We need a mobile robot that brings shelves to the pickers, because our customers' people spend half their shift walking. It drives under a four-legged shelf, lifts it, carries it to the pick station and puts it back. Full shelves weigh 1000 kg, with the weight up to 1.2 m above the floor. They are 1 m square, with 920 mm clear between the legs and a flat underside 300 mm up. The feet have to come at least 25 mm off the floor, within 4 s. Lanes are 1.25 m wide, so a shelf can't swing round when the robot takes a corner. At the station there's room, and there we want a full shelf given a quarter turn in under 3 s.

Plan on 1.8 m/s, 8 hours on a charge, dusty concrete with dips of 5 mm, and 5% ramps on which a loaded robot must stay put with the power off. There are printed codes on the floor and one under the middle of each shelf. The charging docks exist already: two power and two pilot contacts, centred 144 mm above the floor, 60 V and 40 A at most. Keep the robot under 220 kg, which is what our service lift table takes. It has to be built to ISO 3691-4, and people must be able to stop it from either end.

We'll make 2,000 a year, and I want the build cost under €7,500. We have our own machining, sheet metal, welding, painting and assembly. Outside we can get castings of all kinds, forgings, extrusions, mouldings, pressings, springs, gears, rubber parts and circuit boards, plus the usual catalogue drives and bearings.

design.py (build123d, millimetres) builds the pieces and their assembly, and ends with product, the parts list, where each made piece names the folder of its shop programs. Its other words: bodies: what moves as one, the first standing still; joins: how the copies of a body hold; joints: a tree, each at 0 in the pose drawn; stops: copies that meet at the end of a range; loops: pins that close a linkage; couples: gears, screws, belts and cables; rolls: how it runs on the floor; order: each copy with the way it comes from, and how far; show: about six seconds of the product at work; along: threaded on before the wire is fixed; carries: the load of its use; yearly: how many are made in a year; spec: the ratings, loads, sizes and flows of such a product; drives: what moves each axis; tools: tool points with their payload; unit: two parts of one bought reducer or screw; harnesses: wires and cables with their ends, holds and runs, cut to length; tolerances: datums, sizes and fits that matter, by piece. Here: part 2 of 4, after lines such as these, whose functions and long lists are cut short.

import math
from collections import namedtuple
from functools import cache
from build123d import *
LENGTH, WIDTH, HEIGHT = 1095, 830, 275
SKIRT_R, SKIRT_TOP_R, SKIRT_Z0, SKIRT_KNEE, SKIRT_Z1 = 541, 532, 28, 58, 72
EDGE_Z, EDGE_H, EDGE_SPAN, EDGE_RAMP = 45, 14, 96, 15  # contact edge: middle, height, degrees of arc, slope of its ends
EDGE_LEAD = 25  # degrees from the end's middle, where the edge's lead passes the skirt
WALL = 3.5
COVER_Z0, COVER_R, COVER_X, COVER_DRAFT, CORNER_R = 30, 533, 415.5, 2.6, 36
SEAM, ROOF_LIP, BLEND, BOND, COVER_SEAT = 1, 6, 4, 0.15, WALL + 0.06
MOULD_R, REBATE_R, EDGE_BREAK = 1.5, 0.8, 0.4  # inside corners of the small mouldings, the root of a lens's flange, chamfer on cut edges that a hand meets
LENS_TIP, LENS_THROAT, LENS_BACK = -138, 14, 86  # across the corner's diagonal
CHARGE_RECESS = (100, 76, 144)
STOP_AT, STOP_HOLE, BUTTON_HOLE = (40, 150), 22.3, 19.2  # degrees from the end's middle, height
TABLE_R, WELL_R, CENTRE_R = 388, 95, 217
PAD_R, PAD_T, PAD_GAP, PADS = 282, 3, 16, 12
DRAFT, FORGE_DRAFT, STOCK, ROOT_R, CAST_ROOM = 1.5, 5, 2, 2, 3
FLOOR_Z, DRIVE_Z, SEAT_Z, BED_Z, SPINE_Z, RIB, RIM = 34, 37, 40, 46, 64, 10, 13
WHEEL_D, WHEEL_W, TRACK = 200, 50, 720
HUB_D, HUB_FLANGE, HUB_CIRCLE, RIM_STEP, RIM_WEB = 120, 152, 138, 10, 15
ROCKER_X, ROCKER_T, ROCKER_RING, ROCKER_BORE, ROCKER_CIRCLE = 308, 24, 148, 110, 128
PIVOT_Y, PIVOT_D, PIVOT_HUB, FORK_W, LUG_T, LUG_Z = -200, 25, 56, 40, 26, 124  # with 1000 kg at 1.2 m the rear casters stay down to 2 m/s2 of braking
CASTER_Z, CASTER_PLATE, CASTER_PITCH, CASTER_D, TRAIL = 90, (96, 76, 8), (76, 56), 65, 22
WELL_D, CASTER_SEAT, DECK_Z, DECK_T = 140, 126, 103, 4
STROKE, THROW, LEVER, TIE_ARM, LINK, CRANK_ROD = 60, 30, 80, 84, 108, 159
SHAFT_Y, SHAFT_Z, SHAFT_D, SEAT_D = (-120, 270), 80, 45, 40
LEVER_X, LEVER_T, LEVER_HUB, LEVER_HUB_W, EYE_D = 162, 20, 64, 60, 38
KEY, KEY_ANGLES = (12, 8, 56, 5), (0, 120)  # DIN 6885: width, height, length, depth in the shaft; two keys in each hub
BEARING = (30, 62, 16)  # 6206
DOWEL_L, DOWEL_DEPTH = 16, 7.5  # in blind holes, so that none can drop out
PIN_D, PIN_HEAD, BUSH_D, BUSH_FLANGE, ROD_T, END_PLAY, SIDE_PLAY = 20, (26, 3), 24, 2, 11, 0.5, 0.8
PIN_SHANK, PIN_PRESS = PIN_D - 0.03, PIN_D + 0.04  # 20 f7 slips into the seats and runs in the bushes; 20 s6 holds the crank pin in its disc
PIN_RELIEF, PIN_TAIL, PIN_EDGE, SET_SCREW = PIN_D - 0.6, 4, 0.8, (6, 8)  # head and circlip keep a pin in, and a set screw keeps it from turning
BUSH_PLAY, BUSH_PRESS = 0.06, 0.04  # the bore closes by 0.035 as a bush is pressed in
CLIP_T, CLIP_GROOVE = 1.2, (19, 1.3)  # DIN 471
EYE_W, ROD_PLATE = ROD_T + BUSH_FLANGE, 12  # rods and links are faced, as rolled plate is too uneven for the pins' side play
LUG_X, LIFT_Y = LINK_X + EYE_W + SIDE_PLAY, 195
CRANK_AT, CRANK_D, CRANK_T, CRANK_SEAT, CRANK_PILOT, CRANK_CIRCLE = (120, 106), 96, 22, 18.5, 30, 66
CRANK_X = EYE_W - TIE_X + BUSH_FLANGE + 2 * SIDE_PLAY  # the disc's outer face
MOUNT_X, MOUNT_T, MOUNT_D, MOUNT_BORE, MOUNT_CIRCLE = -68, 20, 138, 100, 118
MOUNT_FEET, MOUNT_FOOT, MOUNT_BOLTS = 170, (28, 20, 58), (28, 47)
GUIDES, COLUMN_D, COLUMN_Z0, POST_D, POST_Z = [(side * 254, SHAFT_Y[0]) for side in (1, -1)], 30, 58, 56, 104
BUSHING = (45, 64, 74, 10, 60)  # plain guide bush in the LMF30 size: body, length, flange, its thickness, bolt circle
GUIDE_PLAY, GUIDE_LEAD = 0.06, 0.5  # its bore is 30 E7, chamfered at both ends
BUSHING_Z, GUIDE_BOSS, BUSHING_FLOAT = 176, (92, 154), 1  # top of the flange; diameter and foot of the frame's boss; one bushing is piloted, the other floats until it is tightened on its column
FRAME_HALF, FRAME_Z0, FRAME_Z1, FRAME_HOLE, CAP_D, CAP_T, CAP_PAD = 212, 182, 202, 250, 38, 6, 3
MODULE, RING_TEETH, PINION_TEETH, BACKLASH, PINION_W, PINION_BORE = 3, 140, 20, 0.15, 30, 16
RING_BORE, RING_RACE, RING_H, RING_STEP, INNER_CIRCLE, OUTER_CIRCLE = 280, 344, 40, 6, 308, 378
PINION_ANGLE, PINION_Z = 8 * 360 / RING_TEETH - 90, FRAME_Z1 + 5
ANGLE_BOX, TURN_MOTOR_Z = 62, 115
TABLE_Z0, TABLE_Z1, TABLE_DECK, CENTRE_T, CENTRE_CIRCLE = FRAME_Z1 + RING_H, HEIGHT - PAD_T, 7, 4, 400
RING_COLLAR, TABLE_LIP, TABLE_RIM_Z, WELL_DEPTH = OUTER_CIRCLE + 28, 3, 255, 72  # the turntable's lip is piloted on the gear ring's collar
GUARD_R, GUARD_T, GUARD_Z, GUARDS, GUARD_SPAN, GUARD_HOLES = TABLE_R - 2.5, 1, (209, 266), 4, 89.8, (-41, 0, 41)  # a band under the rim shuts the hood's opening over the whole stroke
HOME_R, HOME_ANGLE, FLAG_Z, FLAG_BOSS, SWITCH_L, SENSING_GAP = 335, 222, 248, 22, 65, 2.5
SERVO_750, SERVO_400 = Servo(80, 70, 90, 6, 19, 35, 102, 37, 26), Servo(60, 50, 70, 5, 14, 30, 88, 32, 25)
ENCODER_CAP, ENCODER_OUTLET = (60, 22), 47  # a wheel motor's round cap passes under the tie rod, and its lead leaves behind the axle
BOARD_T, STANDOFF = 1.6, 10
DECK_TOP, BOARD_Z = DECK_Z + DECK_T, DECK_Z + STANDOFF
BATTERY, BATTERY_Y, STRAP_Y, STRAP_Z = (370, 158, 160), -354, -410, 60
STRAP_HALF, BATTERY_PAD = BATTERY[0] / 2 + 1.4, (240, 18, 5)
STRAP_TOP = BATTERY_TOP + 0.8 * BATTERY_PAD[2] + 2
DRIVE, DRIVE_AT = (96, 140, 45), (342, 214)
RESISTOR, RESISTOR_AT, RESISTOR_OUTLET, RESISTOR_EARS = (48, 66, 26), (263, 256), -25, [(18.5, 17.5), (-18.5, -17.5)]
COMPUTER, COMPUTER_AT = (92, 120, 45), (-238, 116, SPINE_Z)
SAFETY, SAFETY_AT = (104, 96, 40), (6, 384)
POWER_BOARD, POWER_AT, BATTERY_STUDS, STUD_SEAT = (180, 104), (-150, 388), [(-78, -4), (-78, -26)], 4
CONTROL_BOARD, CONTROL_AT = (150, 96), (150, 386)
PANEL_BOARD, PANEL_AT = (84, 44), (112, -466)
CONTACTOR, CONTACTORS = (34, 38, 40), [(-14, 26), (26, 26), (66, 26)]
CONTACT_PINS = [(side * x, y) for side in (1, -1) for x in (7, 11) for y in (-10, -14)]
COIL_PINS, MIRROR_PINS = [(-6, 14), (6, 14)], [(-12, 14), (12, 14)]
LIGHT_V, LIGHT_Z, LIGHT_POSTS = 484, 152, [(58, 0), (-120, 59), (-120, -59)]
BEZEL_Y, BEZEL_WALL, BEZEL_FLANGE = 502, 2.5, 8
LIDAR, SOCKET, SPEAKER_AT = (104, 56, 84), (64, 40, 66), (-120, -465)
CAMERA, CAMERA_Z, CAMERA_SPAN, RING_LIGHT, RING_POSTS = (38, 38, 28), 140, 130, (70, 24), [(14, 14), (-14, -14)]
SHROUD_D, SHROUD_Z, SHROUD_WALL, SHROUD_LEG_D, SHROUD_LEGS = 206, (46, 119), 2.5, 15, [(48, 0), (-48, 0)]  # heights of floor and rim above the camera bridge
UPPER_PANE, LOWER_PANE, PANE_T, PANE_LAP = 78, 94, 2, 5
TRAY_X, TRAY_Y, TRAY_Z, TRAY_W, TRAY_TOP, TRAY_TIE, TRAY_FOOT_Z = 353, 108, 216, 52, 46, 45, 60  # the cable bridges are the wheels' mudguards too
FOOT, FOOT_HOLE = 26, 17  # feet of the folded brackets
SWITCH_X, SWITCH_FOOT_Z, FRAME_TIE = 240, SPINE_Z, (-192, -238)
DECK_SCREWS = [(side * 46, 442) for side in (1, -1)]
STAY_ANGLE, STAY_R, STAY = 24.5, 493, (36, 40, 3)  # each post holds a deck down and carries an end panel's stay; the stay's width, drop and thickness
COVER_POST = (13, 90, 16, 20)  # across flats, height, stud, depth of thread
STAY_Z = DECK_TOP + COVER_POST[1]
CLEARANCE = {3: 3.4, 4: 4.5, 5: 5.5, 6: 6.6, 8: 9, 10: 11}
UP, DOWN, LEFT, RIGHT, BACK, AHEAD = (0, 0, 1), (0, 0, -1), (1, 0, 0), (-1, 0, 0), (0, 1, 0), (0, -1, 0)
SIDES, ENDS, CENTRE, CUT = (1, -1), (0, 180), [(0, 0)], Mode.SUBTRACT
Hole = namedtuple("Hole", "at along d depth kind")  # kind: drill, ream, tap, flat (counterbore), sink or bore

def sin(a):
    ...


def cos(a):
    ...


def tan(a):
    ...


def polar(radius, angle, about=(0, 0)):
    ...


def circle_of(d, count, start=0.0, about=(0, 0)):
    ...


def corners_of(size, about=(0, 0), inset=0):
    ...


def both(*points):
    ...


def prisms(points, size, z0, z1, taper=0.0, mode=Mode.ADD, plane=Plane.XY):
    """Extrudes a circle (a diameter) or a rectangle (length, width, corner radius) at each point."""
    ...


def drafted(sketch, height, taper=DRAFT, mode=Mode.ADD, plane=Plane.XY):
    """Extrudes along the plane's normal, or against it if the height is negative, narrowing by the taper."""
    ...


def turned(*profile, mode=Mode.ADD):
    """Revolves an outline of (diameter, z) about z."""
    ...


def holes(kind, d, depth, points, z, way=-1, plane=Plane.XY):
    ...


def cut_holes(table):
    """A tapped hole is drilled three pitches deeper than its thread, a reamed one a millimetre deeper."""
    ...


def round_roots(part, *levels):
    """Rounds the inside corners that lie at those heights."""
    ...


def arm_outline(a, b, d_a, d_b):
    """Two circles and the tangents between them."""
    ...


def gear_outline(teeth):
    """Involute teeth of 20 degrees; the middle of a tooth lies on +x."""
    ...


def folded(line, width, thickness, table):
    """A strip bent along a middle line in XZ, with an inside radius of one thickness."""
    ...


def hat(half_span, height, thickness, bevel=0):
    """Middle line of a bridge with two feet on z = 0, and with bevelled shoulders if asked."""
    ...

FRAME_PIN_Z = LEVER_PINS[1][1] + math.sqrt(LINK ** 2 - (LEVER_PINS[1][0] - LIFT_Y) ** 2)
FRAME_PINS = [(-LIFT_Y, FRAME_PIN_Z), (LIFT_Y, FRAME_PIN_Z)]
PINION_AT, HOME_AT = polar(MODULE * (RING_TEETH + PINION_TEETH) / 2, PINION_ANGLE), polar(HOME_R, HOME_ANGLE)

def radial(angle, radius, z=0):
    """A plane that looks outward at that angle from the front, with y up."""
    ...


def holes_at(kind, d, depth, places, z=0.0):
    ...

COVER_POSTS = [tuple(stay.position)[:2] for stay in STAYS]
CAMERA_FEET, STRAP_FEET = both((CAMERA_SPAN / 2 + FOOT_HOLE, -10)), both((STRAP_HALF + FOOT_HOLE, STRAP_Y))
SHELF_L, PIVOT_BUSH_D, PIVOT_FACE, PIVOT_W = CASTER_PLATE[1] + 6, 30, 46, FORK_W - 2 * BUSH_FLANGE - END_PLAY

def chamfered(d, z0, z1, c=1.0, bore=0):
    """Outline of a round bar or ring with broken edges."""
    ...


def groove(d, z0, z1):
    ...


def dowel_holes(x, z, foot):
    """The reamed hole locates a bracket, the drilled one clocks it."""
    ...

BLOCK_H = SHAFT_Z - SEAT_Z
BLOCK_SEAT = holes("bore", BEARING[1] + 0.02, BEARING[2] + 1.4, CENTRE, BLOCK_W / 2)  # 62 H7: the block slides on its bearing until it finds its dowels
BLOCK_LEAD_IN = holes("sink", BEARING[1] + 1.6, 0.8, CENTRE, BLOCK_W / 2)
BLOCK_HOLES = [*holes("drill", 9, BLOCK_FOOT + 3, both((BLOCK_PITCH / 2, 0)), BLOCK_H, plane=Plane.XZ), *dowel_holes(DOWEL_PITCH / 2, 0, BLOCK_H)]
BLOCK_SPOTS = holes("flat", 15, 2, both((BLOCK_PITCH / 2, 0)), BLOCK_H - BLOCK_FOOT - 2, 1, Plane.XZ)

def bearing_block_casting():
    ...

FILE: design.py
def make_bearing_block():
    with BuildPart() as block:
        add(bearing_block_casting())
        split(bisect_by=Plane.XZ.offset(BLOCK_H), keep=Keep.BOTTOM)
        cut_holes(BLOCK_SEAT + BLOCK_LEAD_IN + BLOCK_HOLES + BLOCK_SPOTS)
    return block.part


def rod_outline(length, shank):
    with BuildSketch() as outline:
        Rectangle(length, shank, align=(Align.MIN, Align.CENTER))
        with Locations((0, 0), (length, 0)):
            Circle(EYE_D / 2)
        fillet([v for v in outline.vertices() if abs(v.Y) > 1], 20)
    return outline.sketch


def rod_holes(length):
    return holes("ream", BUSH_D, ROD_T + 9, [(0, 0), (length, 0)], ROD_T)


def rod(length, shank):
    with BuildPart() as bar:
        extrude(rod_outline(length, shank), ROD_T)
        cut_holes(rod_holes(length))
    return bar.part


LIFT_LINK, TIE_ROD, CON_ROD = (LINK, 24), (SHAFT_Y[1] - SHAFT_Y[0], 18), (CRANK_ROD, 26)


def make_lift_link():
    return rod(*LIFT_LINK)


def make_tie_rod():
    return rod(*TIE_ROD)


def make_crank_rod():
    return rod(*CON_ROD)


PIN_PLAY = 2 * SIDE_PLAY + 0.1
LINK_GRIP, DRIVE_GRIP, CRANK_GRIP = LEVER_T + EYE_W + PIN_PLAY, LEVER_T + 2 * EYE_W + PIN_PLAY + SIDE_PLAY, CRANK_SEAT + EYE_W + PIN_PLAY


def headed_pin(grip, pressed=0):
    """The head lies under z = 0; the circlip's groove begins at the grip; pressed is the length of a press seat."""
    with BuildPart() as pin:
        prisms(CENTRE, PIN_HEAD[0], -PIN_HEAD[1], 0)
        turned(*chamfered(PIN_SHANK, -1, grip + PIN_TAIL, PIN_EDGE))
        if pressed:
            prisms(CENTRE, PIN_PRESS, 0, pressed)
        groove(CLIP_GROOVE[0], grip, grip + CLIP_GROOVE[1])
        groove(PIN_RELIEF, 0, CLIP_GROOVE[1])
    return pin.part


def make_link_pin():
    return headed_pin(LINK_GRIP)


def make_drive_pin():
    return headed_pin(DRIVE_GRIP)


def make_crank_pin():
    return headed_pin(CRANK_GRIP, CRANK_SEAT)


CRANK_SCREWS = [polar(CRANK_CIRCLE / 2, 60 + 40 * k) for k in range(7)]
CRANK_HOLES = [*holes("ream", PIN_D, CRANK_T + 1, [(THROW, 0)], CRANK_T), *holes("drill", 9, CRANK_T + 0.5, CRANK_SCREWS, CRANK_T), *holes("flat", 15, 9, CRANK_SCREWS, CRANK_T)]
CRANK_RECESS = holes("flat", PIN_HEAD[0] + 0.5, CRANK_T - CRANK_SEAT, [(THROW, 0)], 0, 1)  # shuts the pin's head in against the reducer's flange
CRANK_LEAD_IN = holes("sink", PIN_D + 2 * PIN_EDGE, PIN_EDGE, [(THROW, 0)], CRANK_T - CRANK_SEAT, 1)


def make_crank_disc():
    with BuildPart() as disc:
        turned(*chamfered(CRANK_D, 0, CRANK_T, bore=CRANK_PILOT))
        cut_holes(CRANK_HOLES + CRANK_RECESS + CRANK_LEAD_IN)
    return disc.part


MOUNT_H, MOUNT_FLAT = CRANK_AT[1] - SPINE_Z, MOUNT_D / 2 - 1
MOUNT_SEAT = holes("bore", MOUNT_BORE, MOUNT_T + 3, CENTRE, 0, 1)
MOUNT_HOLES = holes("drill", 9, MOUNT_T + 3, circle_of(MOUNT_CIRCLE, 8, 22.5), 0, 1)
MOUNT_FOOT_HOLES = holes("drill", 11, MOUNT_FOOT[1] + 4, both(*[(MOUNT_FEET / 2, z) for z in MOUNT_BOLTS]), MOUNT_H, plane=Plane.XZ) + dowel_holes(MOUNT_FEET / 2, MOUNT_T / 2, MOUNT_H)
MOUNT_SPOTS = holes("flat", 18, 4, both(*[(MOUNT_FEET / 2, z) for z in MOUNT_BOLTS]), MOUNT_H - MOUNT_FOOT[1] - 4, 1, Plane.XZ)


def reducer_mount_casting(stock):
    """The reducer seats on z = 0; the feet reach under the crank."""
    width, height, length = MOUNT_FOOT
    low, half = -MOUNT_H - STOCK - 1, (MOUNT_FEET + width) / 2 - 4
    with BuildSketch(Plane.XY.offset(-stock)) as web:
        Polygon((-half, CAST_ROOM - MOUNT_H), (half, CAST_ROOM - MOUNT_H), (half, low + height + 12), (MOUNT_D / 2 - 12, 30), (12 - MOUNT_D / 2, 30), (-half, low + height + 12), align=None)
    with BuildPart() as mount:
        drafted(web.sketch, MOUNT_T - 3 + stock)
        prisms(CENTRE, MOUNT_D, -stock, MOUNT_T + stock, DRAFT)
        prisms(both((MOUNT_FEET / 2, low + (height + 6) / 2)), (width, height + 6, 2.5), -stock, length, DRAFT)
        prisms(CENTRE, MOUNT_BORE - 6, -stock, MOUNT_T + STOCK, -DRAFT, CUT)
        round_roots(mount.part, MOUNT_T - 3)
    return mount.part


def make_reducer_mount():
    with BuildPart() as mount:
        add(reducer_mount_casting(0))
        prisms(both((MOUNT_FEET / 2, -MOUNT_H - 5)), (MOUNT_FOOT[0] + 2, 10), 0, MOUNT_FOOT[2], mode=CUT)
        split(bisect_by=Plane.XZ.offset(MOUNT_FLAT), keep=Keep.BOTTOM)
        cut_holes(MOUNT_SEAT + MOUNT_HOLES + MOUNT_FOOT_HOLES + MOUNT_SPOTS)
    return mount.part


COLUMN_L, COLUMN_TAP = BUSHING_Z + STROKE + CAP_PAD - COLUMN_Z0, 18


def make_guide_column():
    with BuildPart() as column:
        turned(*chamfered(COLUMN_D - 0.02, 0, COLUMN_L))
        cut_holes(holes("tap", 8, COLUMN_TAP, CENTRE, COLUMN_L) + holes("tap", 8, COLUMN_TAP, CENTRE, 0, 1))
    return column.part


CAP_HOLES = [*holes("drill", 9, CAP_T + 1, CENTRE, CAP_T), *holes("sink", 18, 9, CENTRE, CAP_T)]


def make_stop_cap():
    with BuildPart() as cap:
        prisms(CENTRE, CAP_D, 0, CAP_T)
        cut_holes(CAP_HOLES)
    return cap.part


def make_cap_pad():
    """It gives if the crank runs on to its dead centre, 0.3 above the stroke."""
    return ring(CAP_D, COLUMN_D + 0.2, CAP_PAD)


def make_rest_pad():
    return ring(BUSHING[0] + 3, COLUMN_D + 1, BUSHING_Z - BUSHING[1] - POST_Z)


REDUCER_PAD, FLANGE_SEAT_Z = 84, BUSHING_Z - BUSHING[3]
BUSHING_SCREWS = [at for guide in GUIDES for at in circle_of(BUSHING[4], 4, 45, guide)]
ANGLE_SCREWS, INNER_SCREWS = circle_of(SERVO_400.circle, 4, 45, PINION_AT), circle_of(INNER_CIRCLE, 12)
FRAME_TOP = FRAME_Z1 - 3
FRAME_TOP_HOLES = [*holes("tap", 8, 21, INNER_SCREWS, FRAME_Z1), *holes("tap", 12, 18, [HOME_AT], FRAME_TOP),
                   *holes("drill", 5.5, 20, ANGLE_SCREWS, FRAME_TOP), *holes("flat", 10, 6, ANGLE_SCREWS, FRAME_TOP), *holes("tap", 6, 14, BUSHING_SCREWS, FLANGE_SEAT_Z)]
FRAME_BORE, FLANGE_SEATS = holes("bore", SERVO_400.pilot, 20, [PINION_AT], FRAME_TOP), holes("bore", BUSHING[2] + 2, FRAME_TOP - FLANGE_SEAT_Z, GUIDES, FRAME_TOP)
BUSHING_BORES = [Hole((*at, FLANGE_SEAT_Z), DOWN, BUSHING[0] + room, FLANGE_SEAT_Z - GUIDE_BOSS[1] + 1, "bore") for at, room in zip(GUIDES, (0, BUSHING_FLOAT))]
FRAME_PIN_HOLES = [hole for side in SIDES for hole in holes("ream", PIN_D, LEVER_T + 9, FRAME_PINS, side * (LUG_X + LEVER_T), -side, Plane.YZ)]
FRAME_LUGS = corners_of((2 * LUG_X + LEVER_T, 2 * LIFT_Y))
LUG_ENDS = [Location(Plane((x, y, FRAME_PIN_Z), z_dir=(0, y, 0))) for x, y in FRAME_LUGS]
LUG_TAPS = holes_at("tap", SET_SCREW[0], 14, LUG_ENDS, EYE_D / 2 + 2)
SPIGOT_H = 4


def lift_frame_casting(stock):
    with BuildSketch(Plane.XY.offset(FRAME_TOP)) as plan:
        RectangleRounded(2 * FRAME_HALF - 6, 2 * LIFT_Y + 52, 6)
        for at, d in (*((guide, GUIDE_BOSS[0] + 8) for guide in GUIDES), (PINION_AT, 92), (HOME_AT, 36), (FRAME_TIE, 30)):
            add(arm_outline((at[0] * 0.7, at[1] * 0.7), at, d + 10, d))
        Circle(FRAME_HOLE / 2, mode=CUT)
    with BuildPart() as frame:
        drafted(Face(plan.sketch.face().outer_wire()), FRAME_Z0 + 2 - FRAME_TOP)
        prisms(CENTRE, RING_RACE - 2, FRAME_TOP, FRAME_Z1 + stock, DRAFT)
        prisms(CENTRE, RING_BORE - 0.1 + 2 * stock, FRAME_Z1, FRAME_Z1 + SPIGOT_H, DRAFT * bool(stock))
        prisms([PINION_AT], REDUCER_PAD, FRAME_Z0 + 2, FRAME_Z0 - stock, DRAFT)
        prisms(GUIDES, GUIDE_BOSS[0], FRAME_Z0 + 2, GUIDE_BOSS[1], DRAFT)
        for x, y in FRAME_LUGS:
            prisms([(x, y)], (LEVER_T + 8, EYE_D + 6, 3), FRAME_TOP, FRAME_PIN_Z - EYE_D / 2, DRAFT)
        for z in (FRAME_Z0, FRAME_Z1 + SPIGOT_H):
            prisms(CENTRE, FRAME_HOLE, FRAME_TOP, z, -DRAFT, CUT)
        prisms(GUIDES, BUSHING[0] - 7, FRAME_TOP, GUIDE_BOSS[1], -DRAFT, CUT)
        round_roots(frame.part, FRAME_Z0 + 2)
    return frame.part


LUG_CUT, LUG_SHOULDER_Z, RELIEF_STEP = (16, EYE_D + 10), FRAME_Z0 - 3, 1
LUG_CUTS = [(side * (LUG_X + LEVER_T / 2 + way * (LEVER_T + LUG_CUT[0]) / 2), y) for y, _ in FRAME_PINS for side in SIDES for way in SIDES]
SWITCH_RELIEF = (LUG_X + LEVER_T + RELIEF_STEP + LUG_CUT[0] / 2, LIFT_Y)  # this lug's shoulder is milled back, so that the lift switches see only the pin's head


def make_lift_frame():
    with BuildPart() as frame:
        add(lift_frame_casting(0))
        prisms(LUG_CUTS, LUG_CUT, LUG_SHOULDER_Z, FRAME_PIN_Z - EYE_D, mode=CUT)
        prisms([SWITCH_RELIEF], LUG_CUT, LUG_SHOULDER_Z, FRAME_TOP, mode=CUT)
        cut_holes(FRAME_TOP_HOLES + FRAME_BORE + FLANGE_SEATS + BUSHING_BORES + FRAME_PIN_HOLES + LUG_TAPS)
    return frame.part


# ---------------------------------------------------------------- turntable
PINION_KEY = (5, PINION_BORE / 2 + 2.3)  # DIN 6885: width, and the keyway's floor from the axis


def make_pinion():
    with BuildPart() as pinion:
        extrude(gear_outline(PINION_TEETH), PINION_W, dir=UP)
        turned((0, 0), (PINION_BORE + 1, 0), (PINION_BORE, 0.5), (PINION_BORE, PINION_W), (0, PINION_W), mode=CUT)
        prisms([(PINION_KEY[1] / 2, 0)], PINION_KEY[::-1], 0, PINION_W, mode=CUT)
    return pinion.part


TABLE_SCREWS, CENTRE_SCREWS, RECESS_Z = circle_of(OUTER_CIRCLE, 12, 15), circle_of(CENTRE_CIRCLE, 6, 30), TABLE_Z1 - CENTRE_T
TABLE_HUB, TABLE_PILOT = (RING_RACE + 2, RING_COLLAR + 18), RING_COLLAR + 0.1
GUARD_PLACES = [Rot(0, 0, 360 * (k + 0.5) / GUARDS) for k in range(GUARDS)]
GUARD_SCREW_Z, GUARD_HOLE_D = (TABLE_RIM_Z + GUARD_Z[1]) / 2, 3.8
GUARD_SCREWS = [place * Location(radial(angle, GUARD_R, GUARD_SCREW_Z)) for place in GUARD_PLACES for angle in GUARD_HOLES]
GUARD_TAPS, GUARD_SEAT_Z = holes_at("tap", 3, 11, GUARD_SCREWS), GUARD_Z[1] + 0.5
TABLE_EDGES = [(TABLE_R, GUARD_SEAT_Z, 1, -1), (TABLE_R, TABLE_Z1, 1, 1), (CENTRE_R + 1, TABLE_Z1, -1, 1)]  # chamfered: radius, height, and the ways that each looks, outward and upward
TABLE_HOLES = [*holes("drill", 9, RECESS_Z - TABLE_Z0 + 0.5, TABLE_SCREWS, TABLE_Z0, 1), *holes("tap", 8, 14, [HOME_AT], FLAG_Z, 1)]
TABLE_TOP_HOLES = [*holes("flat", 15, 10, TABLE_SCREWS, RECESS_Z), *holes("tap", 4, 11, CENTRE_SCREWS, RECESS_Z)]


def turntable_casting(stock):
    """A deck with a rim, a hub ring and twelve ribs that are deep enough to feed the rim from the hub."""
    top, under, edge, (hub_in, hub_out), well = TABLE_Z1 + stock, TABLE_Z1 - TABLE_DECK, 2 * TABLE_R, TABLE_HUB, SHROUD_D + 12
    with BuildPart() as rib:
        for x, z in ((hub_out / 2 - 6, TABLE_Z0 + 5), (TABLE_R - 5, TABLE_RIM_Z + 3)):
            with BuildSketch(Plane.YZ.offset(x)):
                Polygon((-6, z), (6, z), (7.5, under + 1), (-7.5, under + 1), align=None)
        loft()
    with BuildPart() as table:
        turned((well - stock / 6, RECESS_Z + stock), (2 * CENTRE_R + 2 - 3 * stock, RECESS_Z + stock), (2 * CENTRE_R + 2 - 2 * stock, top), (edge - 0.1 * (top - RECESS_Z - STOCK), top), (edge, RECESS_Z + STOCK), (edge - 1, TABLE_RIM_Z), (edge - 15, TABLE_RIM_Z),
               (edge - 16, under), (hub_out + 44, under), (hub_out + 2, under - 9), (hub_out, TABLE_Z0 - TABLE_LIP - stock), (hub_in, TABLE_Z0 - TABLE_LIP - stock), (hub_in - 2, RECESS_Z - 10),
               (hub_in - 12, RECESS_Z - 6), (well + 1, RECESS_Z - 6))
        with PolarLocations(0, PADS):
            add(rib.part)
        underside = table.part.edges().filter_by_position(Axis.Z, TABLE_Z0, under + 1).filter_by(lambda edge: abs((edge @ 0.25).Y) > 0.01)
        fillet([edge for edge in underside if edge.is_interior], ROOT_R)
        prisms([HOME_AT], FLAG_BOSS, under, FLAG_Z - stock, DRAFT)
        fillet(min(table.edges().filter_by(GeomType.CIRCLE), key=lambda edge: math.dist(edge.arc_center, (*HOME_AT, under))), ROOT_R)
    return table.part


def make_turntable():
    with BuildPart() as table:
        add(turntable_casting(0))
        prisms(CENTRE, TABLE_PILOT, TABLE_Z0 - TABLE_LIP, TABLE_Z0, mode=CUT)
        groove(2 * GUARD_R, TABLE_RIM_Z, GUARD_SEAT_Z)
        for radius, z, out, up in TABLE_EDGES:
            turned((2 * (radius - out * (EDGE_BREAK + 1)), z + up), (2 * (radius + out), z + up), (2 * (radius + out), z - up * (EDGE_BREAK + 1)), mode=CUT)
        cut_holes(TABLE_HOLES + TABLE_TOP_HOLES + GUARD_TAPS)
    return table.part


def make_table_guard():
    """A quarter of the band that keeps fingers from under the raised turntable"""
    with BuildPart() as guard:
        with BuildSketch(Plane.XZ.rotated((0, 0, -90 - GUARD_SPAN / 2))):
            with Locations((GUARD_R, GUARD_Z[0])):
                Rectangle(GUARD_T, GUARD_Z[1] - GUARD_Z[0], align=Align.MIN)
        revolve(revolution_arc=GUARD_SPAN)
        cut_holes(holes_at("drill", GUARD_HOLE_D, GUARD_T + 1, [radial(angle, GUARD_R + GUARD_T, GUARD_SCREW_Z) for angle in GUARD_HOLES]))
    return guard.part


def make_top_pad():
    with BuildPart() as pad:
        with BuildSketch() as outline:
            Circle(TABLE_R - 2)
            Circle(PAD_R, mode=CUT)
            apex = (PAD_GAP / 2 / sin(180 / PADS), 0)
            Polygon(apex, polar(2 * TABLE_R, -180 / PADS, apex), polar(2 * TABLE_R, 180 / PADS, apex), align=None, mode=Mode.INTERSECT)
            fillet([v for v in outline.vertices() if abs(v.Y) > 1], 4)
        extrude(amount=PAD_T)
    return pad.part


def make_centre_cover():
    """Its sleeve stays inside the camera shroud over the whole stroke."""
    well = 2 * WELL_R
    with BuildPart() as cover:
        turned((2 * CENTRE_R - 0.4, CENTRE_T), (2 * CENTRE_R, 0), (well + 6, 0), (well + 2.6, -WELL_DEPTH), (well - 2.8, -WELL_DEPTH), (well, CENTRE_T))
        circles = cover.edges().filter_by(GeomType.CIRCLE).sort_by(SortBy.RADIUS)
        for z, radius in ((0, MOULD_R), (CENTRE_T, 2 * MOULD_R)):
            fillet(min(circles.filter_by_position(Axis.Z, z - 0.01, z + 0.01), key=lambda edge: edge.radius), radius)
        with BuildSketch(Plane.XY.offset(CENTRE_T)):
            with PolarLocations(CENTRE_R / 2 + 10, 6, 30):
                Rectangle(CENTRE_R, PAD_GAP)
        extrude(amount=-1, mode=CUT)
        cut_holes(holes("drill", 5, CENTRE_T, CENTRE_SCREWS, CENTRE_T - 1) + holes("sink", 9.2, 4.6, CENTRE_SCREWS, CENTRE_T - 1))
    return cover.part


def shroud_form(inset):
    with BuildPart() as form:
        prisms(CENTRE, SHROUD_D - 2 * inset, SHROUD_Z[0] + inset, SHROUD_Z[1], -DRAFT)
        fillet(form.edges().sort_by(Axis.Z)[0], 16 - inset)
        prisms(SHROUD_LEGS, SHROUD_LEG_D - 2 * inset, inset, SHROUD_Z[0] + inset, -DRAFT)
        fillet([edge for edge in form.edges().filter_by(GeomType.CIRCLE) if edge.radius < SHROUD_LEG_D], 1)
    return form.part


def make_camera_shroud():
    """A cup on two hollow legs that closes the turntable's opening round the upward camera. Floor and legs are"""
    with BuildPart() as shroud:
        add(shroud_form(0))
        add(shroud_form(SHROUD_WALL), mode=CUT)
        prisms(CENTRE, UPPER_PANE - 2 * PANE_LAP, SHROUD_Z[0], SHROUD_Z[0] + SHROUD_WALL, mode=CUT)
        prisms(SHROUD_LEGS, CLEARANCE[3] + 0.2, 0, SHROUD_WALL, mode=CUT)
    return shroud.part


def pane(d):
    with BuildPart() as glass:
        turned(*chamfered(d, 0, PANE_T, 0.3))
    return glass.part


def make_upper_window():
    return pane(UPPER_PANE)


def make_lower_window():
    return pane(LOWER_PANE)


# ---------------------------------------------------------------- sheet metal and boards
BOARD_INSET = 5
POWER_POSTS = corners_of(POWER_BOARD, inset=BOARD_INSET) + [(0, BOARD_INSET - POWER_BOARD[1] / 2), (-40, POWER_BOARD[1] / 2 - BOARD_INSET)]
CONTROL_POSTS = corners_of(CONTROL_BOARD, inset=BOARD_INSET) + [(0, way * (CONTROL_BOARD[1] / 2 - BOARD_INSET)) for way in SIDES]
PANEL_POSTS = corners_of(PANEL_BOARD, inset=BOARD_INSET)


def shifted(points, by):
    return [(x + by[0], y + by[1]) for x, y in points]


FRONT_STANDOFFS = shifted(PANEL_POSTS, PANEL_AT)
REAR_STANDOFFS = [(-x, -y) for x, y in FRONT_STANDOFFS] + shifted(POWER_POSTS, POWER_AT) + shifted(CONTROL_POSTS, CONTROL_AT)
LIDAR_Y, SOCKET_Y = LIDAR[1] / 2 + 4 - BEZEL_Y, BEZEL_Y - 4 - SOCKET[1] / 2
LIDAR_EARS, SOCKET_EARS, SPEAKER_EARS, SAFETY_EARS = both((LIDAR[0] / 2 + 7, 0)), both((SOCKET[0] / 2 + 7, 0)), both((32, 0)), corners_of(SAFETY, inset=6)
FRONT_UNIT_SCREWS = shifted(LIDAR_EARS, (0, LIDAR_Y)) + shifted(SPEAKER_EARS, SPEAKER_AT)
REAR_UNIT_SCREWS = shifted(SOCKET_EARS, (0, SOCKET_Y)) + shifted(SAFETY_EARS, SAFETY_AT)
FRONT_DECK = ([(218, -437), (218, -457), (150, -496)], COVER_POSTS[:2], FRONT_STANDOFFS, FRONT_UNIT_SCREWS)
REAR_DECK = ([(268, 332), (268, 392), (216, 458), (152, 496)], COVER_POSTS[2:] + DECK_SCREWS, REAR_STANDOFFS, REAR_UNIT_SCREWS)


def deck_outline(edge, screws):
    with BuildSketch() as plate:
        Polygon(*edge, *[(-x, y) for x, y in reversed(edge)], align=None)
        fillet(plate.vertices(), 6)
        for at in screws:
            with Locations(at):
                Circle(4.5 if at in COVER_POSTS else 3, mode=CUT)
    return plate.sketch


def deck_holes(standoffs, units):
    return holes("drill", 4.1, DECK_T + 3, standoffs, DECK_T) + holes("tap", 4, DECK_T + 2, units, DECK_T)


def deck(edge, screws, standoffs, units):
    with BuildPart() as plate:
        extrude(deck_outline(edge, screws), DECK_T, dir=UP)
        cut_holes(deck_holes(standoffs, units))
    return plate.part


def make_front_deck():
    return deck(*FRONT_DECK)


def make_rear_deck():
    return deck(*REAR_DECK)


def foot_holes(half_span, thickness):
    return holes("drill", 6, thickness + 1, both((half_span + FOOT_HOLE, 0)), thickness)


CAMERA_EARS, BRIDGE_Y = [(26, 10), (-26, -10)], CAMERA_FEET[0][1]
CAMERA_BRIDGE = (hat(CAMERA_SPAN / 2, CAMERA_Z - SPINE_Z, 3), 56, 3,
                 foot_holes(CAMERA_SPAN / 2, 3) + holes("tap", 3, 5, shifted(both(*CAMERA_EARS) + SHROUD_LEGS, (0, -BRIDGE_Y)), CAMERA_Z - SPINE_Z))
CABLE_BRIDGE = (hat(TRAY_Y, TRAY_Z - TRAY_FOOT_Z, 2, TRAY_Y - TRAY_TOP), TRAY_W, 2, foot_holes(TRAY_Y, 2))
BATTERY_STRAP = (hat(STRAP_HALF, STRAP_TOP - STRAP_Z, 2), 36, 2, foot_holes(STRAP_HALF, 2))  # it squeezes a pad by a fifth
SWITCH_Z = [FRAME_PIN_Z, FRAME_PIN_Z + STROKE]
SWITCH_BRACKET = ([(-FOOT - FOOT_HOLE, 1.5), (0, 1.5), (0, SWITCH_Z[1] + 16 - SWITCH_FOOT_Z)], 28, 3,
                  holes("drill", 6, 4, [(-FOOT_HOLE, 0), (-2 * FOOT_HOLE, 0)], 3) + holes("tap", 12, 5.5, [(0, z - SWITCH_FOOT_Z) for z in SWITCH_Z], 1.5, plane=Plane.YZ))


def make_camera_bridge():
    return folded(*CAMERA_BRIDGE)


def make_cable_bridge():
    return folded(*CABLE_BRIDGE)


def make_battery_strap():
    return folded(*BATTERY_STRAP)


def make_battery_pad():
    with BuildPart() as pad:
        prisms(CENTRE, (*BATTERY_PAD[:2], 3), 0, BATTERY_PAD[2])
    return pad.part


def stay_leg(z):
    """The middle of the leg that is bonded to the end panel's leaning wall."""
    wall = COVER_R - WALL - BOND - (STAY_Z + z - COVER_Z0) * tan(COVER_DRAFT)
    return math.sqrt(wall ** 2 - STAY[0] ** 2 / 4) - STAY[2] / 2 - STAY_R, z


PANEL_STAY = ([(-13, STAY[2] / 2), stay_leg(STAY[2] / 2), stay_leg(-STAY[1])], STAY[0], STAY[2], holes("drill", 9.5, STAY[2] + 1, CENTRE, STAY[2]))


def make_panel_stay():
    return folded(*PANEL_STAY)


def make_switch_bracket():
    return folded(*SWITCH_BRACKET)


def board(size, posts):
    with BuildPart() as pcb:
        prisms(CENTRE, (*size, 3), 0, BOARD_T)
        prisms(posts, 3.2, 0, BOARD_T, mode=CUT)
    return pcb.part


def make_power_board():
    with BuildPart() as pcb:
        add(board(POWER_BOARD, POWER_POSTS))
        prisms([pin for at in CONTACTORS for pin in shifted(CONTACT_PINS + COIL_PINS + MIRROR_PINS, at)], 2, 0, BOARD_T, mode=CUT)
    return pcb.part


def make_control_board():
    return board(CONTROL_BOARD, CONTROL_POSTS)


def make_panel_board():
    return board(PANEL_BOARD, PANEL_POSTS)


def make_light_board():
    half = [(70, 69), (LENS_TIP + 10, 69), (LENS_TIP + 10, 48), (LENS_THROAT + 4, 48)]
    with BuildPart() as pcb:
        with BuildSketch() as outline:
            Polygon(*half, *[(x, -y) for x, y in reversed(half)], align=None)
            fillet(outline.vertices(), 5)
        extrude(amount=BOARD_T)
        prisms(LIGHT_POSTS, 3.2, 0, BOARD_T, mode=CUT)
    return pcb.part


def make_ring_light_board():
    with BuildPart() as pcb:
        add(ring(*RING_LIGHT, BOARD_T))
        prisms(RING_POSTS, 3.2, 0, BOARD_T, mode=CUT)
    return pcb.part


# ---------------------------------------------------------------- standard parts
def ring(outside, bore, height):
    with BuildPart() as part:
        turned((bore, 0), (outside, 0), (outside, height), (bore, height))
    return part.part


HEADS = {"ISO4762": {3: (5.5, 3, 2.5), 4: (7, 4, 3), 5: (8.5, 5, 4), 6: (10, 6, 5), 8: (13, 8, 6), 10: (16, 10, 8)},  # diameter, height, key
         "ISO7380": {3: (5.7, 1.65, 2), 5: (9.5, 2.75, 3)}, "ISO10642": {4: (8.96, 2.48, 2.5), 8: (17.92, 4.96, 5)}, "TAPPING": {2.9: (5.5, 2.4, 2)}}


@cache
def screw(name):
    kind, size = name.split()
    d, length = map(float, size.lstrip("M").split("x"))
    head, height, key = HEADS[kind][d]
    if kind == "ISO10642":
        top, outline = 0, [(d, -height), (head, 0)]
    elif kind == "ISO4762":
        top, outline = height, [(d, 0), (head, 0), (head, 0.9 * height), (0.9 * head, height)]
    else:
        top, outline = height, [(d, 0), (head, 0), (head, 0.2 * height), (0.8 * head, 0.7 * height), (0.5 * head, height)]
    with BuildPart() as part:
        turned((0, -length), (d, -length), *outline, (0, top))
        with BuildSketch(Plane.XY.offset(top)):
            RegularPolygon(key / 2, 6, major_radius=False)
        extrude(amount=-0.55 * height, mode=CUT)
    return part.part


def make_set_screw():
    d, length = SET_SCREW
    with BuildPart() as part:
        turned((0, -length), (0.8 * d, -length), (d, 0.1 * d - length), (d, 0), (0, 0))
        with BuildSketch():
            RegularPolygon(d / 4, 6, major_radius=False)
        extrude(amount=-d / 2, mode=CUT)
    return part.part

def dowel(d, length):
    with BuildPart() as part:
        turned(*chamfered(d, 0, length, d / 10))
    return part.part


def flanged_bush(bore, outside, length, flange):
    """The flange lies under z = 0."""
    with BuildPart() as bush:
        turned((bore + BUSH_PLAY, -BUSH_FLANGE), (flange, -BUSH_FLANGE), (flange, 0), (outside + BUSH_PRESS, 0), (outside + BUSH_PRESS, length - 0.6), (outside - 0.6, length), (bore + BUSH_PLAY, length))
    return bush.part


def make_block_dowel():
    return dowel(8, DOWEL_L)


def make_pivot_bush():
    return flanged_bush(PIVOT_D, PIVOT_BUSH_D, 16, 38)


def make_eye_bush():
    return flanged_bush(PIN_D, BUSH_D, ROD_T, 30)


def make_circlip():
    with BuildPart() as clip:
        with BuildSketch():
            with Locations((0, -0.5)):
                Circle(CLIP_GROOVE[0] / 2 + 2.1)
            with Locations((0, 11)):
                RectangleRounded(10, 5, 2)
            Circle(CLIP_GROOVE[0] / 2, mode=CUT)
            Rectangle(1.5, PIN_D, align=(Align.CENTER, Align.MIN), mode=CUT)
            with Locations(*both((2.9, 11.4))):
                Circle(1, mode=CUT)
        extrude(amount=CLIP_T)
    return clip.part


def make_shaft_key():
    with BuildPart() as key:
        with BuildSketch(Plane.YZ):
            SlotOverall(KEY[2], KEY[0], rotation=90)
        extrude(amount=KEY[1])
    return key.part


def raceway(d, z0, z1, z):
    """The line between the rings of a bearing, with a ridge for the balls."""
    return [(d, z0), (d, z - 3), (d + 5, z), (d, z + 3), (d, z1)]


def make_bearing_inner_ring():
    with BuildPart() as inner:
        turned((BEARING[0], 0), *raceway(44, 0, BEARING[2], BEARING[2] / 2), (BEARING[0], BEARING[2]))
    return inner.part


def make_bearing_outer_ring():
    with BuildPart() as outer:
        turned((BEARING[1], 0), *raceway(44.08, 0, BEARING[2], BEARING[2] / 2), (BEARING[1], BEARING[2]))
    return outer.part


def make_guide_bush():
    """Plain bronze bears the edge load of a column that leans as the loaded base sags."""
    body, length, flange, thick, circle = BUSHING
    bore, mouth = COLUMN_D + GUIDE_PLAY, COLUMN_D + GUIDE_PLAY + 2 * GUIDE_LEAD
    with BuildPart() as bushing:
        turned((bore, -GUIDE_LEAD), (mouth, 0), (flange, 0), (flange, -thick), (body - 0.02, -thick), (body - 0.02, 0.5 - length), (body - 1, -length),
               (mouth, -length), (bore, GUIDE_LEAD - length))
        prisms(circle_of(circle, 4, 45), 6.6, -thick, 0, mode=CUT)
    return bushing.part


def make_standoff():
    return ring(4.2, 3, STANDOFF)


def make_pinion_washer():
    return ring(22, 5.3, 2)


def make_cover_washer():
    return ring(15, 5.3, 1.2)


def make_switch_nut():
    with BuildPart() as nut:
        with BuildSketch():
            RegularPolygon(9, 6, major_radius=False)
            Circle(6, mode=CUT)
        extrude(amount=6)
    return nut.part


def make_cover_post():
    flats, height, stud, depth = COVER_POST
    with BuildPart() as post:
        with BuildSketch():
            RegularPolygon(flats / 2, 6, major_radius=False)
        extrude(amount=height)
        prisms(CENTRE, 8, -stud, 0)
        prisms(CENTRE, 8, height - depth, height, mode=CUT)
    return post.part


def make_tie_mount():
    with BuildPart() as mount:
        prisms(CENTRE, (20, 20, 2), 0, 1.5)
        prisms(CENTRE, (7, 12, 1), 1.5, 5)
        prisms(CENTRE, (8, 6), 1.5, 3.5, mode=CUT)
    return mount.part


# ---------------------------------------------------------------- bought drives
def servo_section(servo):
    with BuildSketch() as section:
        RectangleRounded(servo.side, servo.side, 6)
        with Locations(*circle_of(servo.circle + 12, 4, 45)):
            RectangleRounded(2 * servo.bolt + 9, 2 * servo.bolt + 9, servo.bolt, mode=CUT)
    return section.sketch


def servo_stator(servo):
    """The flange's face is z = 0 and the leads leave the box on +y."""
    with BuildPart() as case:
        prisms(CENTRE, (servo.side, servo.side, 6), -8, 0)
        prisms(CENTRE, servo.pilot - 0.03, 0, 3)
        drafted(servo_section(servo), -servo.stator, 0)
        prisms([(0, servo.side / 2 + 6)], (22, 16, 2), -servo.stator + 2, -servo.stator + 22)
        prisms(circle_of(servo.circle, 4, 45), CLEARANCE[servo.bolt], -8, 0, mode=CUT)
        prisms(CENTRE, servo.shaft + 1.06, -servo.stator, 3, mode=CUT)
        prisms(CENTRE, 0.55 * servo.side + 1, 14 - servo.stator - 0.1, -15.9, mode=CUT)
    return case.part


def servo_rotor(servo):
    with BuildPart() as rotor:
        turned(*chamfered(servo.shaft, 0, servo.reach, 0.5))
        prisms([(servo.shaft / 2, 0)], (4, servo.bolt), 8, servo.reach - 3)
        prisms(CENTRE, servo.shaft + 1, -servo.stator - servo.brake - 12, 3)
        prisms(CENTRE, 0.55 * servo.side, 14 - servo.stator, -16)
    return rotor.part


def servo_brake(servo):
    with BuildPart() as brake:
        drafted(servo_section(servo), -servo.brake, 0)
        prisms(CENTRE, servo.shaft + 1.2, -servo.brake, 0, mode=CUT)
    return brake.part


def servo_encoder(servo):
    with BuildPart() as encoder:
        drafted(servo_section(servo), -servo.encoder, 0)
        prisms([(0, servo.side / 2 + 6)], (16, 16, 2), 3 - servo.encoder, -5)
        prisms(CENTRE, servo.shaft + 2, -14, 0, mode=CUT)
    return encoder.part


def make_wheel_motor():
    return servo_stator(SERVO_750)


def make_wheel_rotor():
    return servo_rotor(SERVO_750)


def make_wheel_brake():
    return servo_brake(SERVO_750)


def make_wheel_encoder():
    d, length = ENCODER_CAP
    with BuildPart() as encoder:
        prisms(CENTRE, d, -length, 0)
        prisms([(0, ENCODER_OUTLET - 9)], (14, 28, 2), 3 - length, -5)
        prisms(CENTRE, SERVO_750.shaft + 2, -14, 0, mode=CUT)
    return encoder.part


def make_lift_motor():
    return servo_stator(SERVO_750)


def make_lift_rotor():
    return servo_rotor(SERVO_750)


def make_lift_brake():
    return servo_brake(SERVO_750)


def make_lift_encoder():
    return servo_encoder(SERVO_750)


def make_turn_motor():
    return servo_stator(SERVO_400)


def make_turn_rotor():
    return servo_rotor(SERVO_400)


def make_turn_brake():
    return servo_brake(SERVO_400)


def make_turn_encoder():
    return servo_encoder(SERVO_400)


def motor_taps(servo, face):
    return holes("tap", servo.bolt, 14, circle_of(servo.circle, 4, 45), 0, 1, face)


def motor_seat(servo, face, reach):
    """Cuts the room for a motor's pilot and the reducer's input shaft."""
    prisms(CENTRE, servo.pilot, 0, 4, mode=CUT, plane=face)
    prisms(CENTRE, servo.shaft + 7, 0, 6, mode=CUT, plane=face)
    prisms(CENTRE, 2 * servo.shaft + 0.06, 5.9, servo.reach + 5.1, mode=CUT, plane=face)
    prisms(CENTRE, servo.shaft + 0.06, 6, reach + 1, mode=CUT, plane=face)


def reducer_input(servo, reach):
    with BuildPart() as shaft:
        prisms(CENTRE, 2 * servo.shaft, 6, servo.reach + 5)
        prisms(CENTRE, servo.shaft, servo.reach, reach)
        prisms(CENTRE, servo.shaft, 0, servo.reach + 1, mode=CUT)
        prisms([(servo.shaft / 2, 0)], (4.4, servo.bolt), 0, servo.reach, mode=CUT)
    return shaft.part


HUB_MOTOR_FACE, HUB_Z, HUB_REACH = Plane.XY.offset(-30), TRACK / 2 - WHEEL_W / 2 - ROCKER_X - ROCKER_T / 2, 84
HUB_TAPS = motor_taps(SERVO_750, HUB_MOTOR_FACE) + holes("tap", 6, 12, circle_of(ROCKER_CIRCLE, 8, 22.5), 0, 1)
HUB_OUTPUT_TAPS = holes("tap", 6, 12, circle_of(HUB_CIRCLE, 8), HUB_Z + RIM_STEP)


def make_hub_reducer():
    with BuildPart() as case:
        turned((0, -30), (ROCKER_BORE - 2, -30), (ROCKER_BORE - 0.04, -29), (ROCKER_BORE - 0.04, 0), (ROCKER_RING - 4, 0), (ROCKER_RING - 4, 12), *raceway(96, 12, 54, 36), (0, 54))
        motor_seat(SERVO_750, HUB_MOTOR_FACE, HUB_REACH)
        cut_holes(HUB_TAPS)
    return case.part


def make_hub_input():
    return reducer_input(SERVO_750, HUB_REACH)


def make_hub_output():
    seat = HUB_Z + RIM_STEP
    with BuildPart() as drum:
        turned((0, 55), (0, 62), (HUB_D - 3, 62), (HUB_D - 0.04, 60), (HUB_D - 0.04, seat), (HUB_FLANGE, seat), (HUB_FLANGE, 13), *raceway(96.08, 13, 55, 36))
        cut_holes(HUB_OUTPUT_TAPS)
    return drum.part


LIFT_MOTOR_FACE, LIFT_REACH, LIFT_FLANGE_Z = Plane.XY.offset(-170), 135, MOUNT_X - CRANK_X - CRANK_T
LIFT_TAPS = motor_taps(SERVO_750, LIFT_MOTOR_FACE) + holes("tap", 8, 18, circle_of(MOUNT_CIRCLE, 8, 22.5), 0)
LIFT_OUTPUT_TAPS = holes("tap", 8, 16, CRANK_SCREWS, LIFT_FLANGE_Z)


def make_lift_reducer():
    with BuildPart() as case:
        turned((0, -170), (108, -170), (108, -146), (128, -142), (128, -92), (MOUNT_D - 2, -88), (MOUNT_D - 2, 0), (MOUNT_BORE - 0.04, 0), (MOUNT_BORE - 0.04, 17), (MOUNT_BORE - 2, 18),
               *reversed(raceway(84.08, -50.5, 18, -20)), (0, -50.5))
        motor_seat(SERVO_750, LIFT_MOTOR_FACE, LIFT_REACH)
        cut_holes(LIFT_TAPS)
    return case.part


def make_lift_input():
    return reducer_input(SERVO_750, LIFT_REACH)


def make_lift_output():
    with BuildPart() as flange:
        turned((0, -34), (SERVO_750.shaft + 0.2, -34), (SERVO_750.shaft + 0.2, -50), *raceway(84, -50, LIFT_FLANGE_Z, -20), (CRANK_PILOT - 0.03, LIFT_FLANGE_Z), (CRANK_PILOT - 0.03, LIFT_FLANGE_Z + 8), (0, LIFT_FLANGE_Z + 8))
        cut_holes(LIFT_OUTPUT_TAPS)
    return flange.part


TURN_MOTOR_FACE, TURN_REACH = Plane((-ANGLE_BOX, 0, TURN_MOTOR_Z - FRAME_Z0), x_dir=BACK, z_dir=LEFT), ANGLE_BOX - 16
TURN_TAPS = motor_taps(SERVO_400, TURN_MOTOR_FACE) + holes("tap", 5, 12, circle_of(SERVO_400.circle, 4, 45), 0)
TURN_SHAFT_END = PINION_Z + PINION_W - 0.5 - FRAME_Z0
TURN_OUTPUT_TAPS = holes("tap", 5, 12, CENTRE, TURN_SHAFT_END)


def make_turn_reducer():
    low = TURN_MOTOR_Z - FRAME_Z0 - ANGLE_BOX / 2
    with BuildPart() as case:
        prisms(CENTRE, (ANGLE_BOX, ANGLE_BOX, 5), low, 0)
        prisms(CENTRE, SERVO_400.pilot - 0.03, 0, 6)
        prisms(CENTRE, (SERVO_400.side, SERVO_400.side, 5), 0, ANGLE_BOX - 25, plane=TURN_MOTOR_FACE)
        motor_seat(SERVO_400, TURN_MOTOR_FACE, TURN_REACH + 4)
        turned((0, low + 9), *raceway(30.08, low + 9, 6, -15), (0, 6), mode=CUT)
        cut_holes(TURN_TAPS)
    return case.part


def make_turn_input():
    return reducer_input(SERVO_400, TURN_REACH)


def make_turn_output():
    low, shoulder = TURN_MOTOR_Z - FRAME_Z0 - ANGLE_BOX / 2 + 10, PINION_Z - FRAME_Z0
    with BuildPart() as shaft:
        turned((0, low), *raceway(30, low, shoulder, -15), (PINION_BORE - 0.01, shoulder), (PINION_BORE - 0.01, TURN_SHAFT_END), (0, TURN_SHAFT_END))
        prisms([(PINION_BORE / 2, 0)], (4, PINION_KEY[0]), shoulder + 2, TURN_SHAFT_END - 2)
        cut_holes(TURN_OUTPUT_TAPS)
    return shaft.part


RING_TAPS = holes("tap", 8, 18, TABLE_SCREWS, RING_H)


def make_slewing_inner_ring():
    with BuildPart() as inner:
        turned((RING_BORE, 0), *raceway(RING_RACE, 0, RING_H - RING_STEP, RING_H / 2), (RING_BORE, RING_H - RING_STEP))
        prisms(INNER_SCREWS, 9, 0, RING_H, mode=CUT)
        prisms([(0, RING_H / 2)], 8, RING_BORE / 2 - 10, RING_BORE / 2 + 2, plane=radial(15, 0))  # grease nipple
    return inner.part


def make_slewing_gear_ring():
    with BuildPart() as outer:
        extrude(Pos(0, 0, RING_STEP) * Rot(0, 0, 180 / RING_TEETH) * gear_outline(RING_TEETH), PINION_W - 2, dir=UP)
        turned((0, RING_STEP), (RING_COLLAR, RING_STEP), (RING_COLLAR, RING_H - 0.8), (RING_COLLAR - 1.6, RING_H), (0, RING_H))
        turned((0, 0), *raceway(RING_RACE + 0.1, 0, RING_H, RING_H / 2), (0, RING_H), mode=CUT)
        cut_holes(RING_TAPS)
    return outer.part


CASTER_AXLE, CASTER_GAP, CASTER_TREAD = CASTER_D / 2 - CASTER_Z, 15, 22


def make_caster_plate():
    with BuildPart() as plate:
        prisms(CENTRE, CASTER_PLATE, -6, 0)
        turned((66, -6), (66, -18), *raceway(44.1, -18, -6, -12))
        prisms(corners_of(CASTER_PITCH), 9, -6, 0, mode=CUT)
    return plate.part


def make_caster_fork():
    with BuildPart() as fork:
        turned((0, -22), (58, -22), (58, -18.5), *raceway(44, -18.5, -6.1, -12), (0, -6.1))
        with BuildSketch(Plane.YZ):
            Polygon((-26, -21), (TRAIL - 12, CASTER_AXLE - 7), (TRAIL + 13, CASTER_AXLE + 4), (26, -21), align=None)
            with Locations((TRAIL, CASTER_AXLE)):
                Circle(14)
                Circle(7.54, mode=CUT)
        extrude(amount=CASTER_GAP / 2 - 0.2, both=True)
    return fork.part


def make_caster_wheel():
    with BuildPart() as twin:
        for z in (CASTER_GAP / 2, -CASTER_GAP / 2 - CASTER_TREAD):
            turned(*chamfered(CASTER_D, z, z + CASTER_TREAD, 2))
        prisms(CENTRE, 15, -CASTER_GAP, CASTER_GAP)
    return twin.part


# ---------------------------------------------------------------- bought electrics
def make_contact_edge():
    with BuildPart() as edge:
        with BuildSketch(Plane.XZ.rotated((0, 0, -90 - EDGE_SPAN / 2))) as section:
            back = lambda z: (SKIRT_R + 0.05 - (z - SKIRT_Z0) / (SKIRT_KNEE - SKIRT_Z0), z)
            Polygon(back(EDGE_Z - EDGE_H / 2), (LENGTH / 2, EDGE_Z - EDGE_H / 2 + 1), (LENGTH / 2, EDGE_Z + EDGE_H / 2 - 1), back(EDGE_Z + EDGE_H / 2), align=None)
            fillet(section.vertices().group_by(Axis.X)[-1], 4)
        revolve(revolution_arc=EDGE_SPAN)
        for side in SIDES:
            prisms(CENTRE, (60, 2 * EDGE_H), 0, 10, mode=CUT, plane=Plane(Location(radial(side * EDGE_SPAN / 2, SKIRT_R + 1, EDGE_Z)) * Rot(0, side * EDGE_RAMP, 0)))
        prisms(CENTRE, 6, SKIRT_R - RIM - 3, SKIRT_R + 1, plane=radial(EDGE_LEAD, 0, EDGE_Z))  # lead sleeve
    return edge.part


def make_stop_switch():
    with BuildPart() as body:
        turned((0, -46), (STOP_HOLE - 1.3, -46), (STOP_HOLE - 1.3, -16), (STOP_HOLE - 0.3, -16), (STOP_HOLE - 0.3, 0), (42, 0), (42, 1.5), (29, 2), (28, 6), (16.1, 6), (16.1, -10), (0, -10))
    return body.part


def make_stop_button():
    with BuildPart() as head:
        turned((0, -5), (16, -5), (16, 10), (40, 10), (40, 16), (36, 18.5), (22, 20.5), (0, 21))
    return head.part


def make_stop_nut():
    return ring(30, STOP_HOLE - 0.3, 6)


def make_push_button():
    with BuildPart() as button:
        turned((0, -30), (BUTTON_HOLE - 2, -30), (BUTTON_HOLE - 2, -16), (BUTTON_HOLE - 0.2, -16), (BUTTON_HOLE - 0.2, 0), (23, 0), (21, 2), (15, 2), (15, 1), (14, 1), (14, 2), (0, 2))
    return button.part


def make_key_switch():
    with BuildPart() as switch:
        turned((0, -30), (BUTTON_HOLE - 2, -30), (BUTTON_HOLE - 2, -16), (BUTTON_HOLE - 0.2, -16), (BUTTON_HOLE - 0.2, 0), (23, 0), (21, 2.5), (14, 2.5), (14, -4), (7, -4), (7, 2), (0, 2))
        prisms([(0, 7)], (2.5, 4), -4, 2.5, mode=CUT)
    return switch.part


def make_button_nut():
    return ring(25, BUTTON_HOLE - 0.2, 4)


def make_lidar():
    width, depth, height = LIDAR
    with BuildPart() as case:
        prisms(CENTRE, (width, depth, 5), 0, height)
        prisms(CENTRE, (width + 26, 16, 3), 0, 4)
        prisms([(8, -depth / 2)], (width - 16, depth), height - 30, height - 3, mode=CUT)
        prisms(LIDAR_EARS, 4.5, 0, 4, mode=CUT)
    return case.part


def make_lidar_window():
    with BuildPart() as window:
        prisms([(8, -LIDAR[1] / 4)], (LIDAR[0] - 16, LIDAR[1] / 2), 0, 27)
        fillet(window.edges().filter_by(Axis.Z).group_by(Axis.Y)[0], 14)
    return window.part


def make_lidar_lamp():
    with BuildPart() as lamp:
        turned((0, 0), (5, 0), (4, 1), (0, 1))
    return lamp.part


CHARGE_PINS, PILOT_PINS, PIN_ROOT = [(0, 13), (0, -13)], both((15, 0)), [(6, 0, 6), (8, 6, 14)]  # the moulded-in root: diameter, from, to


def make_charge_socket():
    face = Plane((0, SOCKET[1] / 2, CHARGE_RECESS[2] - DECK_TOP), x_dir=LEFT, z_dir=AHEAD)
    with BuildPart() as body:
        prisms(CENTRE, (*SOCKET[:2], 3), 0, SOCKET[2])
        prisms(CENTRE, (SOCKET[0] + 26, 16, 3), 0, 4)
        prisms(CENTRE, (50, 46, 6), 0, 12, 8, CUT, face)
        for d, z0, z1 in PIN_ROOT:
            prisms(CHARGE_PINS + PILOT_PINS, d, 12 + z0, 12 + z1, mode=CUT, plane=face)
        prisms(SOCKET_EARS, 4.5, 0, 4, mode=CUT)
    return body.part


def socket_pin(d, length):
    with BuildPart() as pin:
        turned((0, 0), (d, 0), (d, length - 1), (d - 2, length), (0, length))
        for root, z0, z1 in PIN_ROOT:
            prisms(CENTRE, root, -z0, -z1)
    return pin.part


def make_charge_pin():
    return socket_pin(8, 11)


def make_pilot_pin():
    """It is short, so that it makes last and breaks first."""
    return socket_pin(5, 8)


def make_braking_resistor():
    width, length, height = RESISTOR
    with BuildPart() as case:
        prisms(CENTRE, (width, length, 2), 0, 4)
        prisms(CENTRE, (20, length), 4, height)
        for z in range(8, height, 5):
            prisms(CENTRE, (27, length), z, z + 2)
        prisms([(0, RESISTOR_OUTLET)], (14, 8, 3), height, height + SOCKET_H)
        prisms(RESISTOR_EARS, CLEARANCE[4], 0, 4, mode=CUT)
    return case.part


def make_speaker():
    with BuildPart() as speaker:
        turned((0, 0), (50, 0), (50, 26), (44, 26), (16, 19), (0, 22))
        prisms(CENTRE, (76, 12, 3), 0, 4)
        prisms(SPEAKER_EARS, 4.5, 0, 4, mode=CUT)
    return speaker.part


def make_battery():
    with BuildPart() as pack:
        prisms(CENTRE, (*BATTERY[:2], 8), 0, BATTERY[2])
        chamfer(pack.edges().group_by(Axis.Z)[-1], 3)
    return pack.part


DRIVE_SOCKETS = {"wheel power": (-22, -42), "wheel encoder": (4, -42), "power": (-22, 0), "encoder": (4, -14), "switch 1": (28, 0), "switch 2": (28, -22),
                 "supply": (-22, 42), "bus": (8, 42), "resistor": (4, 18)}
COMPUTER_SOCKETS = {"camera 1": (32, -34), "camera 2": (32, -10), "light 1": (6, -34), "light 2": (6, -10), "supply": (-8, 32)}
SAFETY_SOCKETS = {"loops": (4, 2), "lidar": (30, 24)}
AERIALS, SOCKET_H = [(-38, -34), (-38, 14)], 3


def box_unit(size, sockets, screw_d):
    """A cased unit on a flanged plate, with its sockets on top."""
    with BuildPart() as unit:
        prisms(CENTRE, (*size[:2], 4), 0, 4)
        prisms(CENTRE, (size[0] - 2, size[1] - 26, 4), 4, size[2])
        prisms(list(sockets.values()), (21, 15, 1), size[2], size[2] + SOCKET_H)
        prisms(corners_of(size, inset=6), CLEARANCE[screw_d], 0, 4, mode=CUT)
    return unit.part


def make_servo_drive():
    return box_unit(DRIVE, DRIVE_SOCKETS, 5)


def make_computer():
    return box_unit(COMPUTER, COMPUTER_SOCKETS, 5)


def make_safety_controller():
    return box_unit(SAFETY, SAFETY_SOCKETS, 4)


def make_aerial():
    with BuildPart() as aerial:
        turned((0, 0), (10, 0), (10, 28), (7, 106), (0, 108))
    return aerial.part


def make_contactor():
    with BuildPart() as relay:
        prisms(CENTRE, (*CONTACTOR[:2], 2), 0, CONTACTOR[2])
        prisms(CONTACT_PINS + COIL_PINS + MIRROR_PINS, 1.8, -BOARD_T - 2, 0)
    return relay.part


RING_Z = CAMERA[2] + 8
CAMERA_TAPS = holes("tap", 3, 6, RING_POSTS, RING_Z)


def make_camera():
    with BuildPart() as camera:
        prisms(CENTRE, (*CAMERA[:2], 3), 0, CAMERA[2])
        prisms(CENTRE, (60, 28, 3), 0, 3)
        prisms(RING_POSTS, 6, CAMERA[2], RING_Z)
        turned((0, CAMERA[2]), (18, CAMERA[2]), (18, RING_Z + 4), (22, RING_Z + 4), (22, RING_Z + 12), (16, RING_Z + 12), (0, RING_Z + 10))
        prisms(both(*CAMERA_EARS), 3.4, 0, 3, mode=CUT)
        cut_holes(CAMERA_TAPS)
    return camera.part


def make_proximity_switch():
    """The sensing face is z = 0."""
    with BuildPart() as switch:
        turned((0, 0), (11, 0), (12, 0.5), (12, SWITCH_L - 4), (7, SWITCH_L - 4), (6, SWITCH_L), (0, SWITCH_L))
    return switch.part


# ---------------------------------------------------------------- where each copy stands
FLIP = Rot(180, 0, 0)


def across(x, at, angle=0.0, way=1):
    """A place whose z runs along x (against it if way is -1) and whose x points at that angle in (y, z)."""
    return Location(Plane((x, *at), x_dir=(0, cos(angle), sin(angle)), z_dir=(way, 0, 0)))


def level(points, z, turn=Location()):
    return [Pos(x, y, z) * turn for x, y in points]


def on(parents, children):
    return [parent * child for parent in parents for child in children]


def raised(parents, z):
    return on(parents, [Pos(0, 0, z)])


def upright(side):
    return 0 if side > 0 else 180
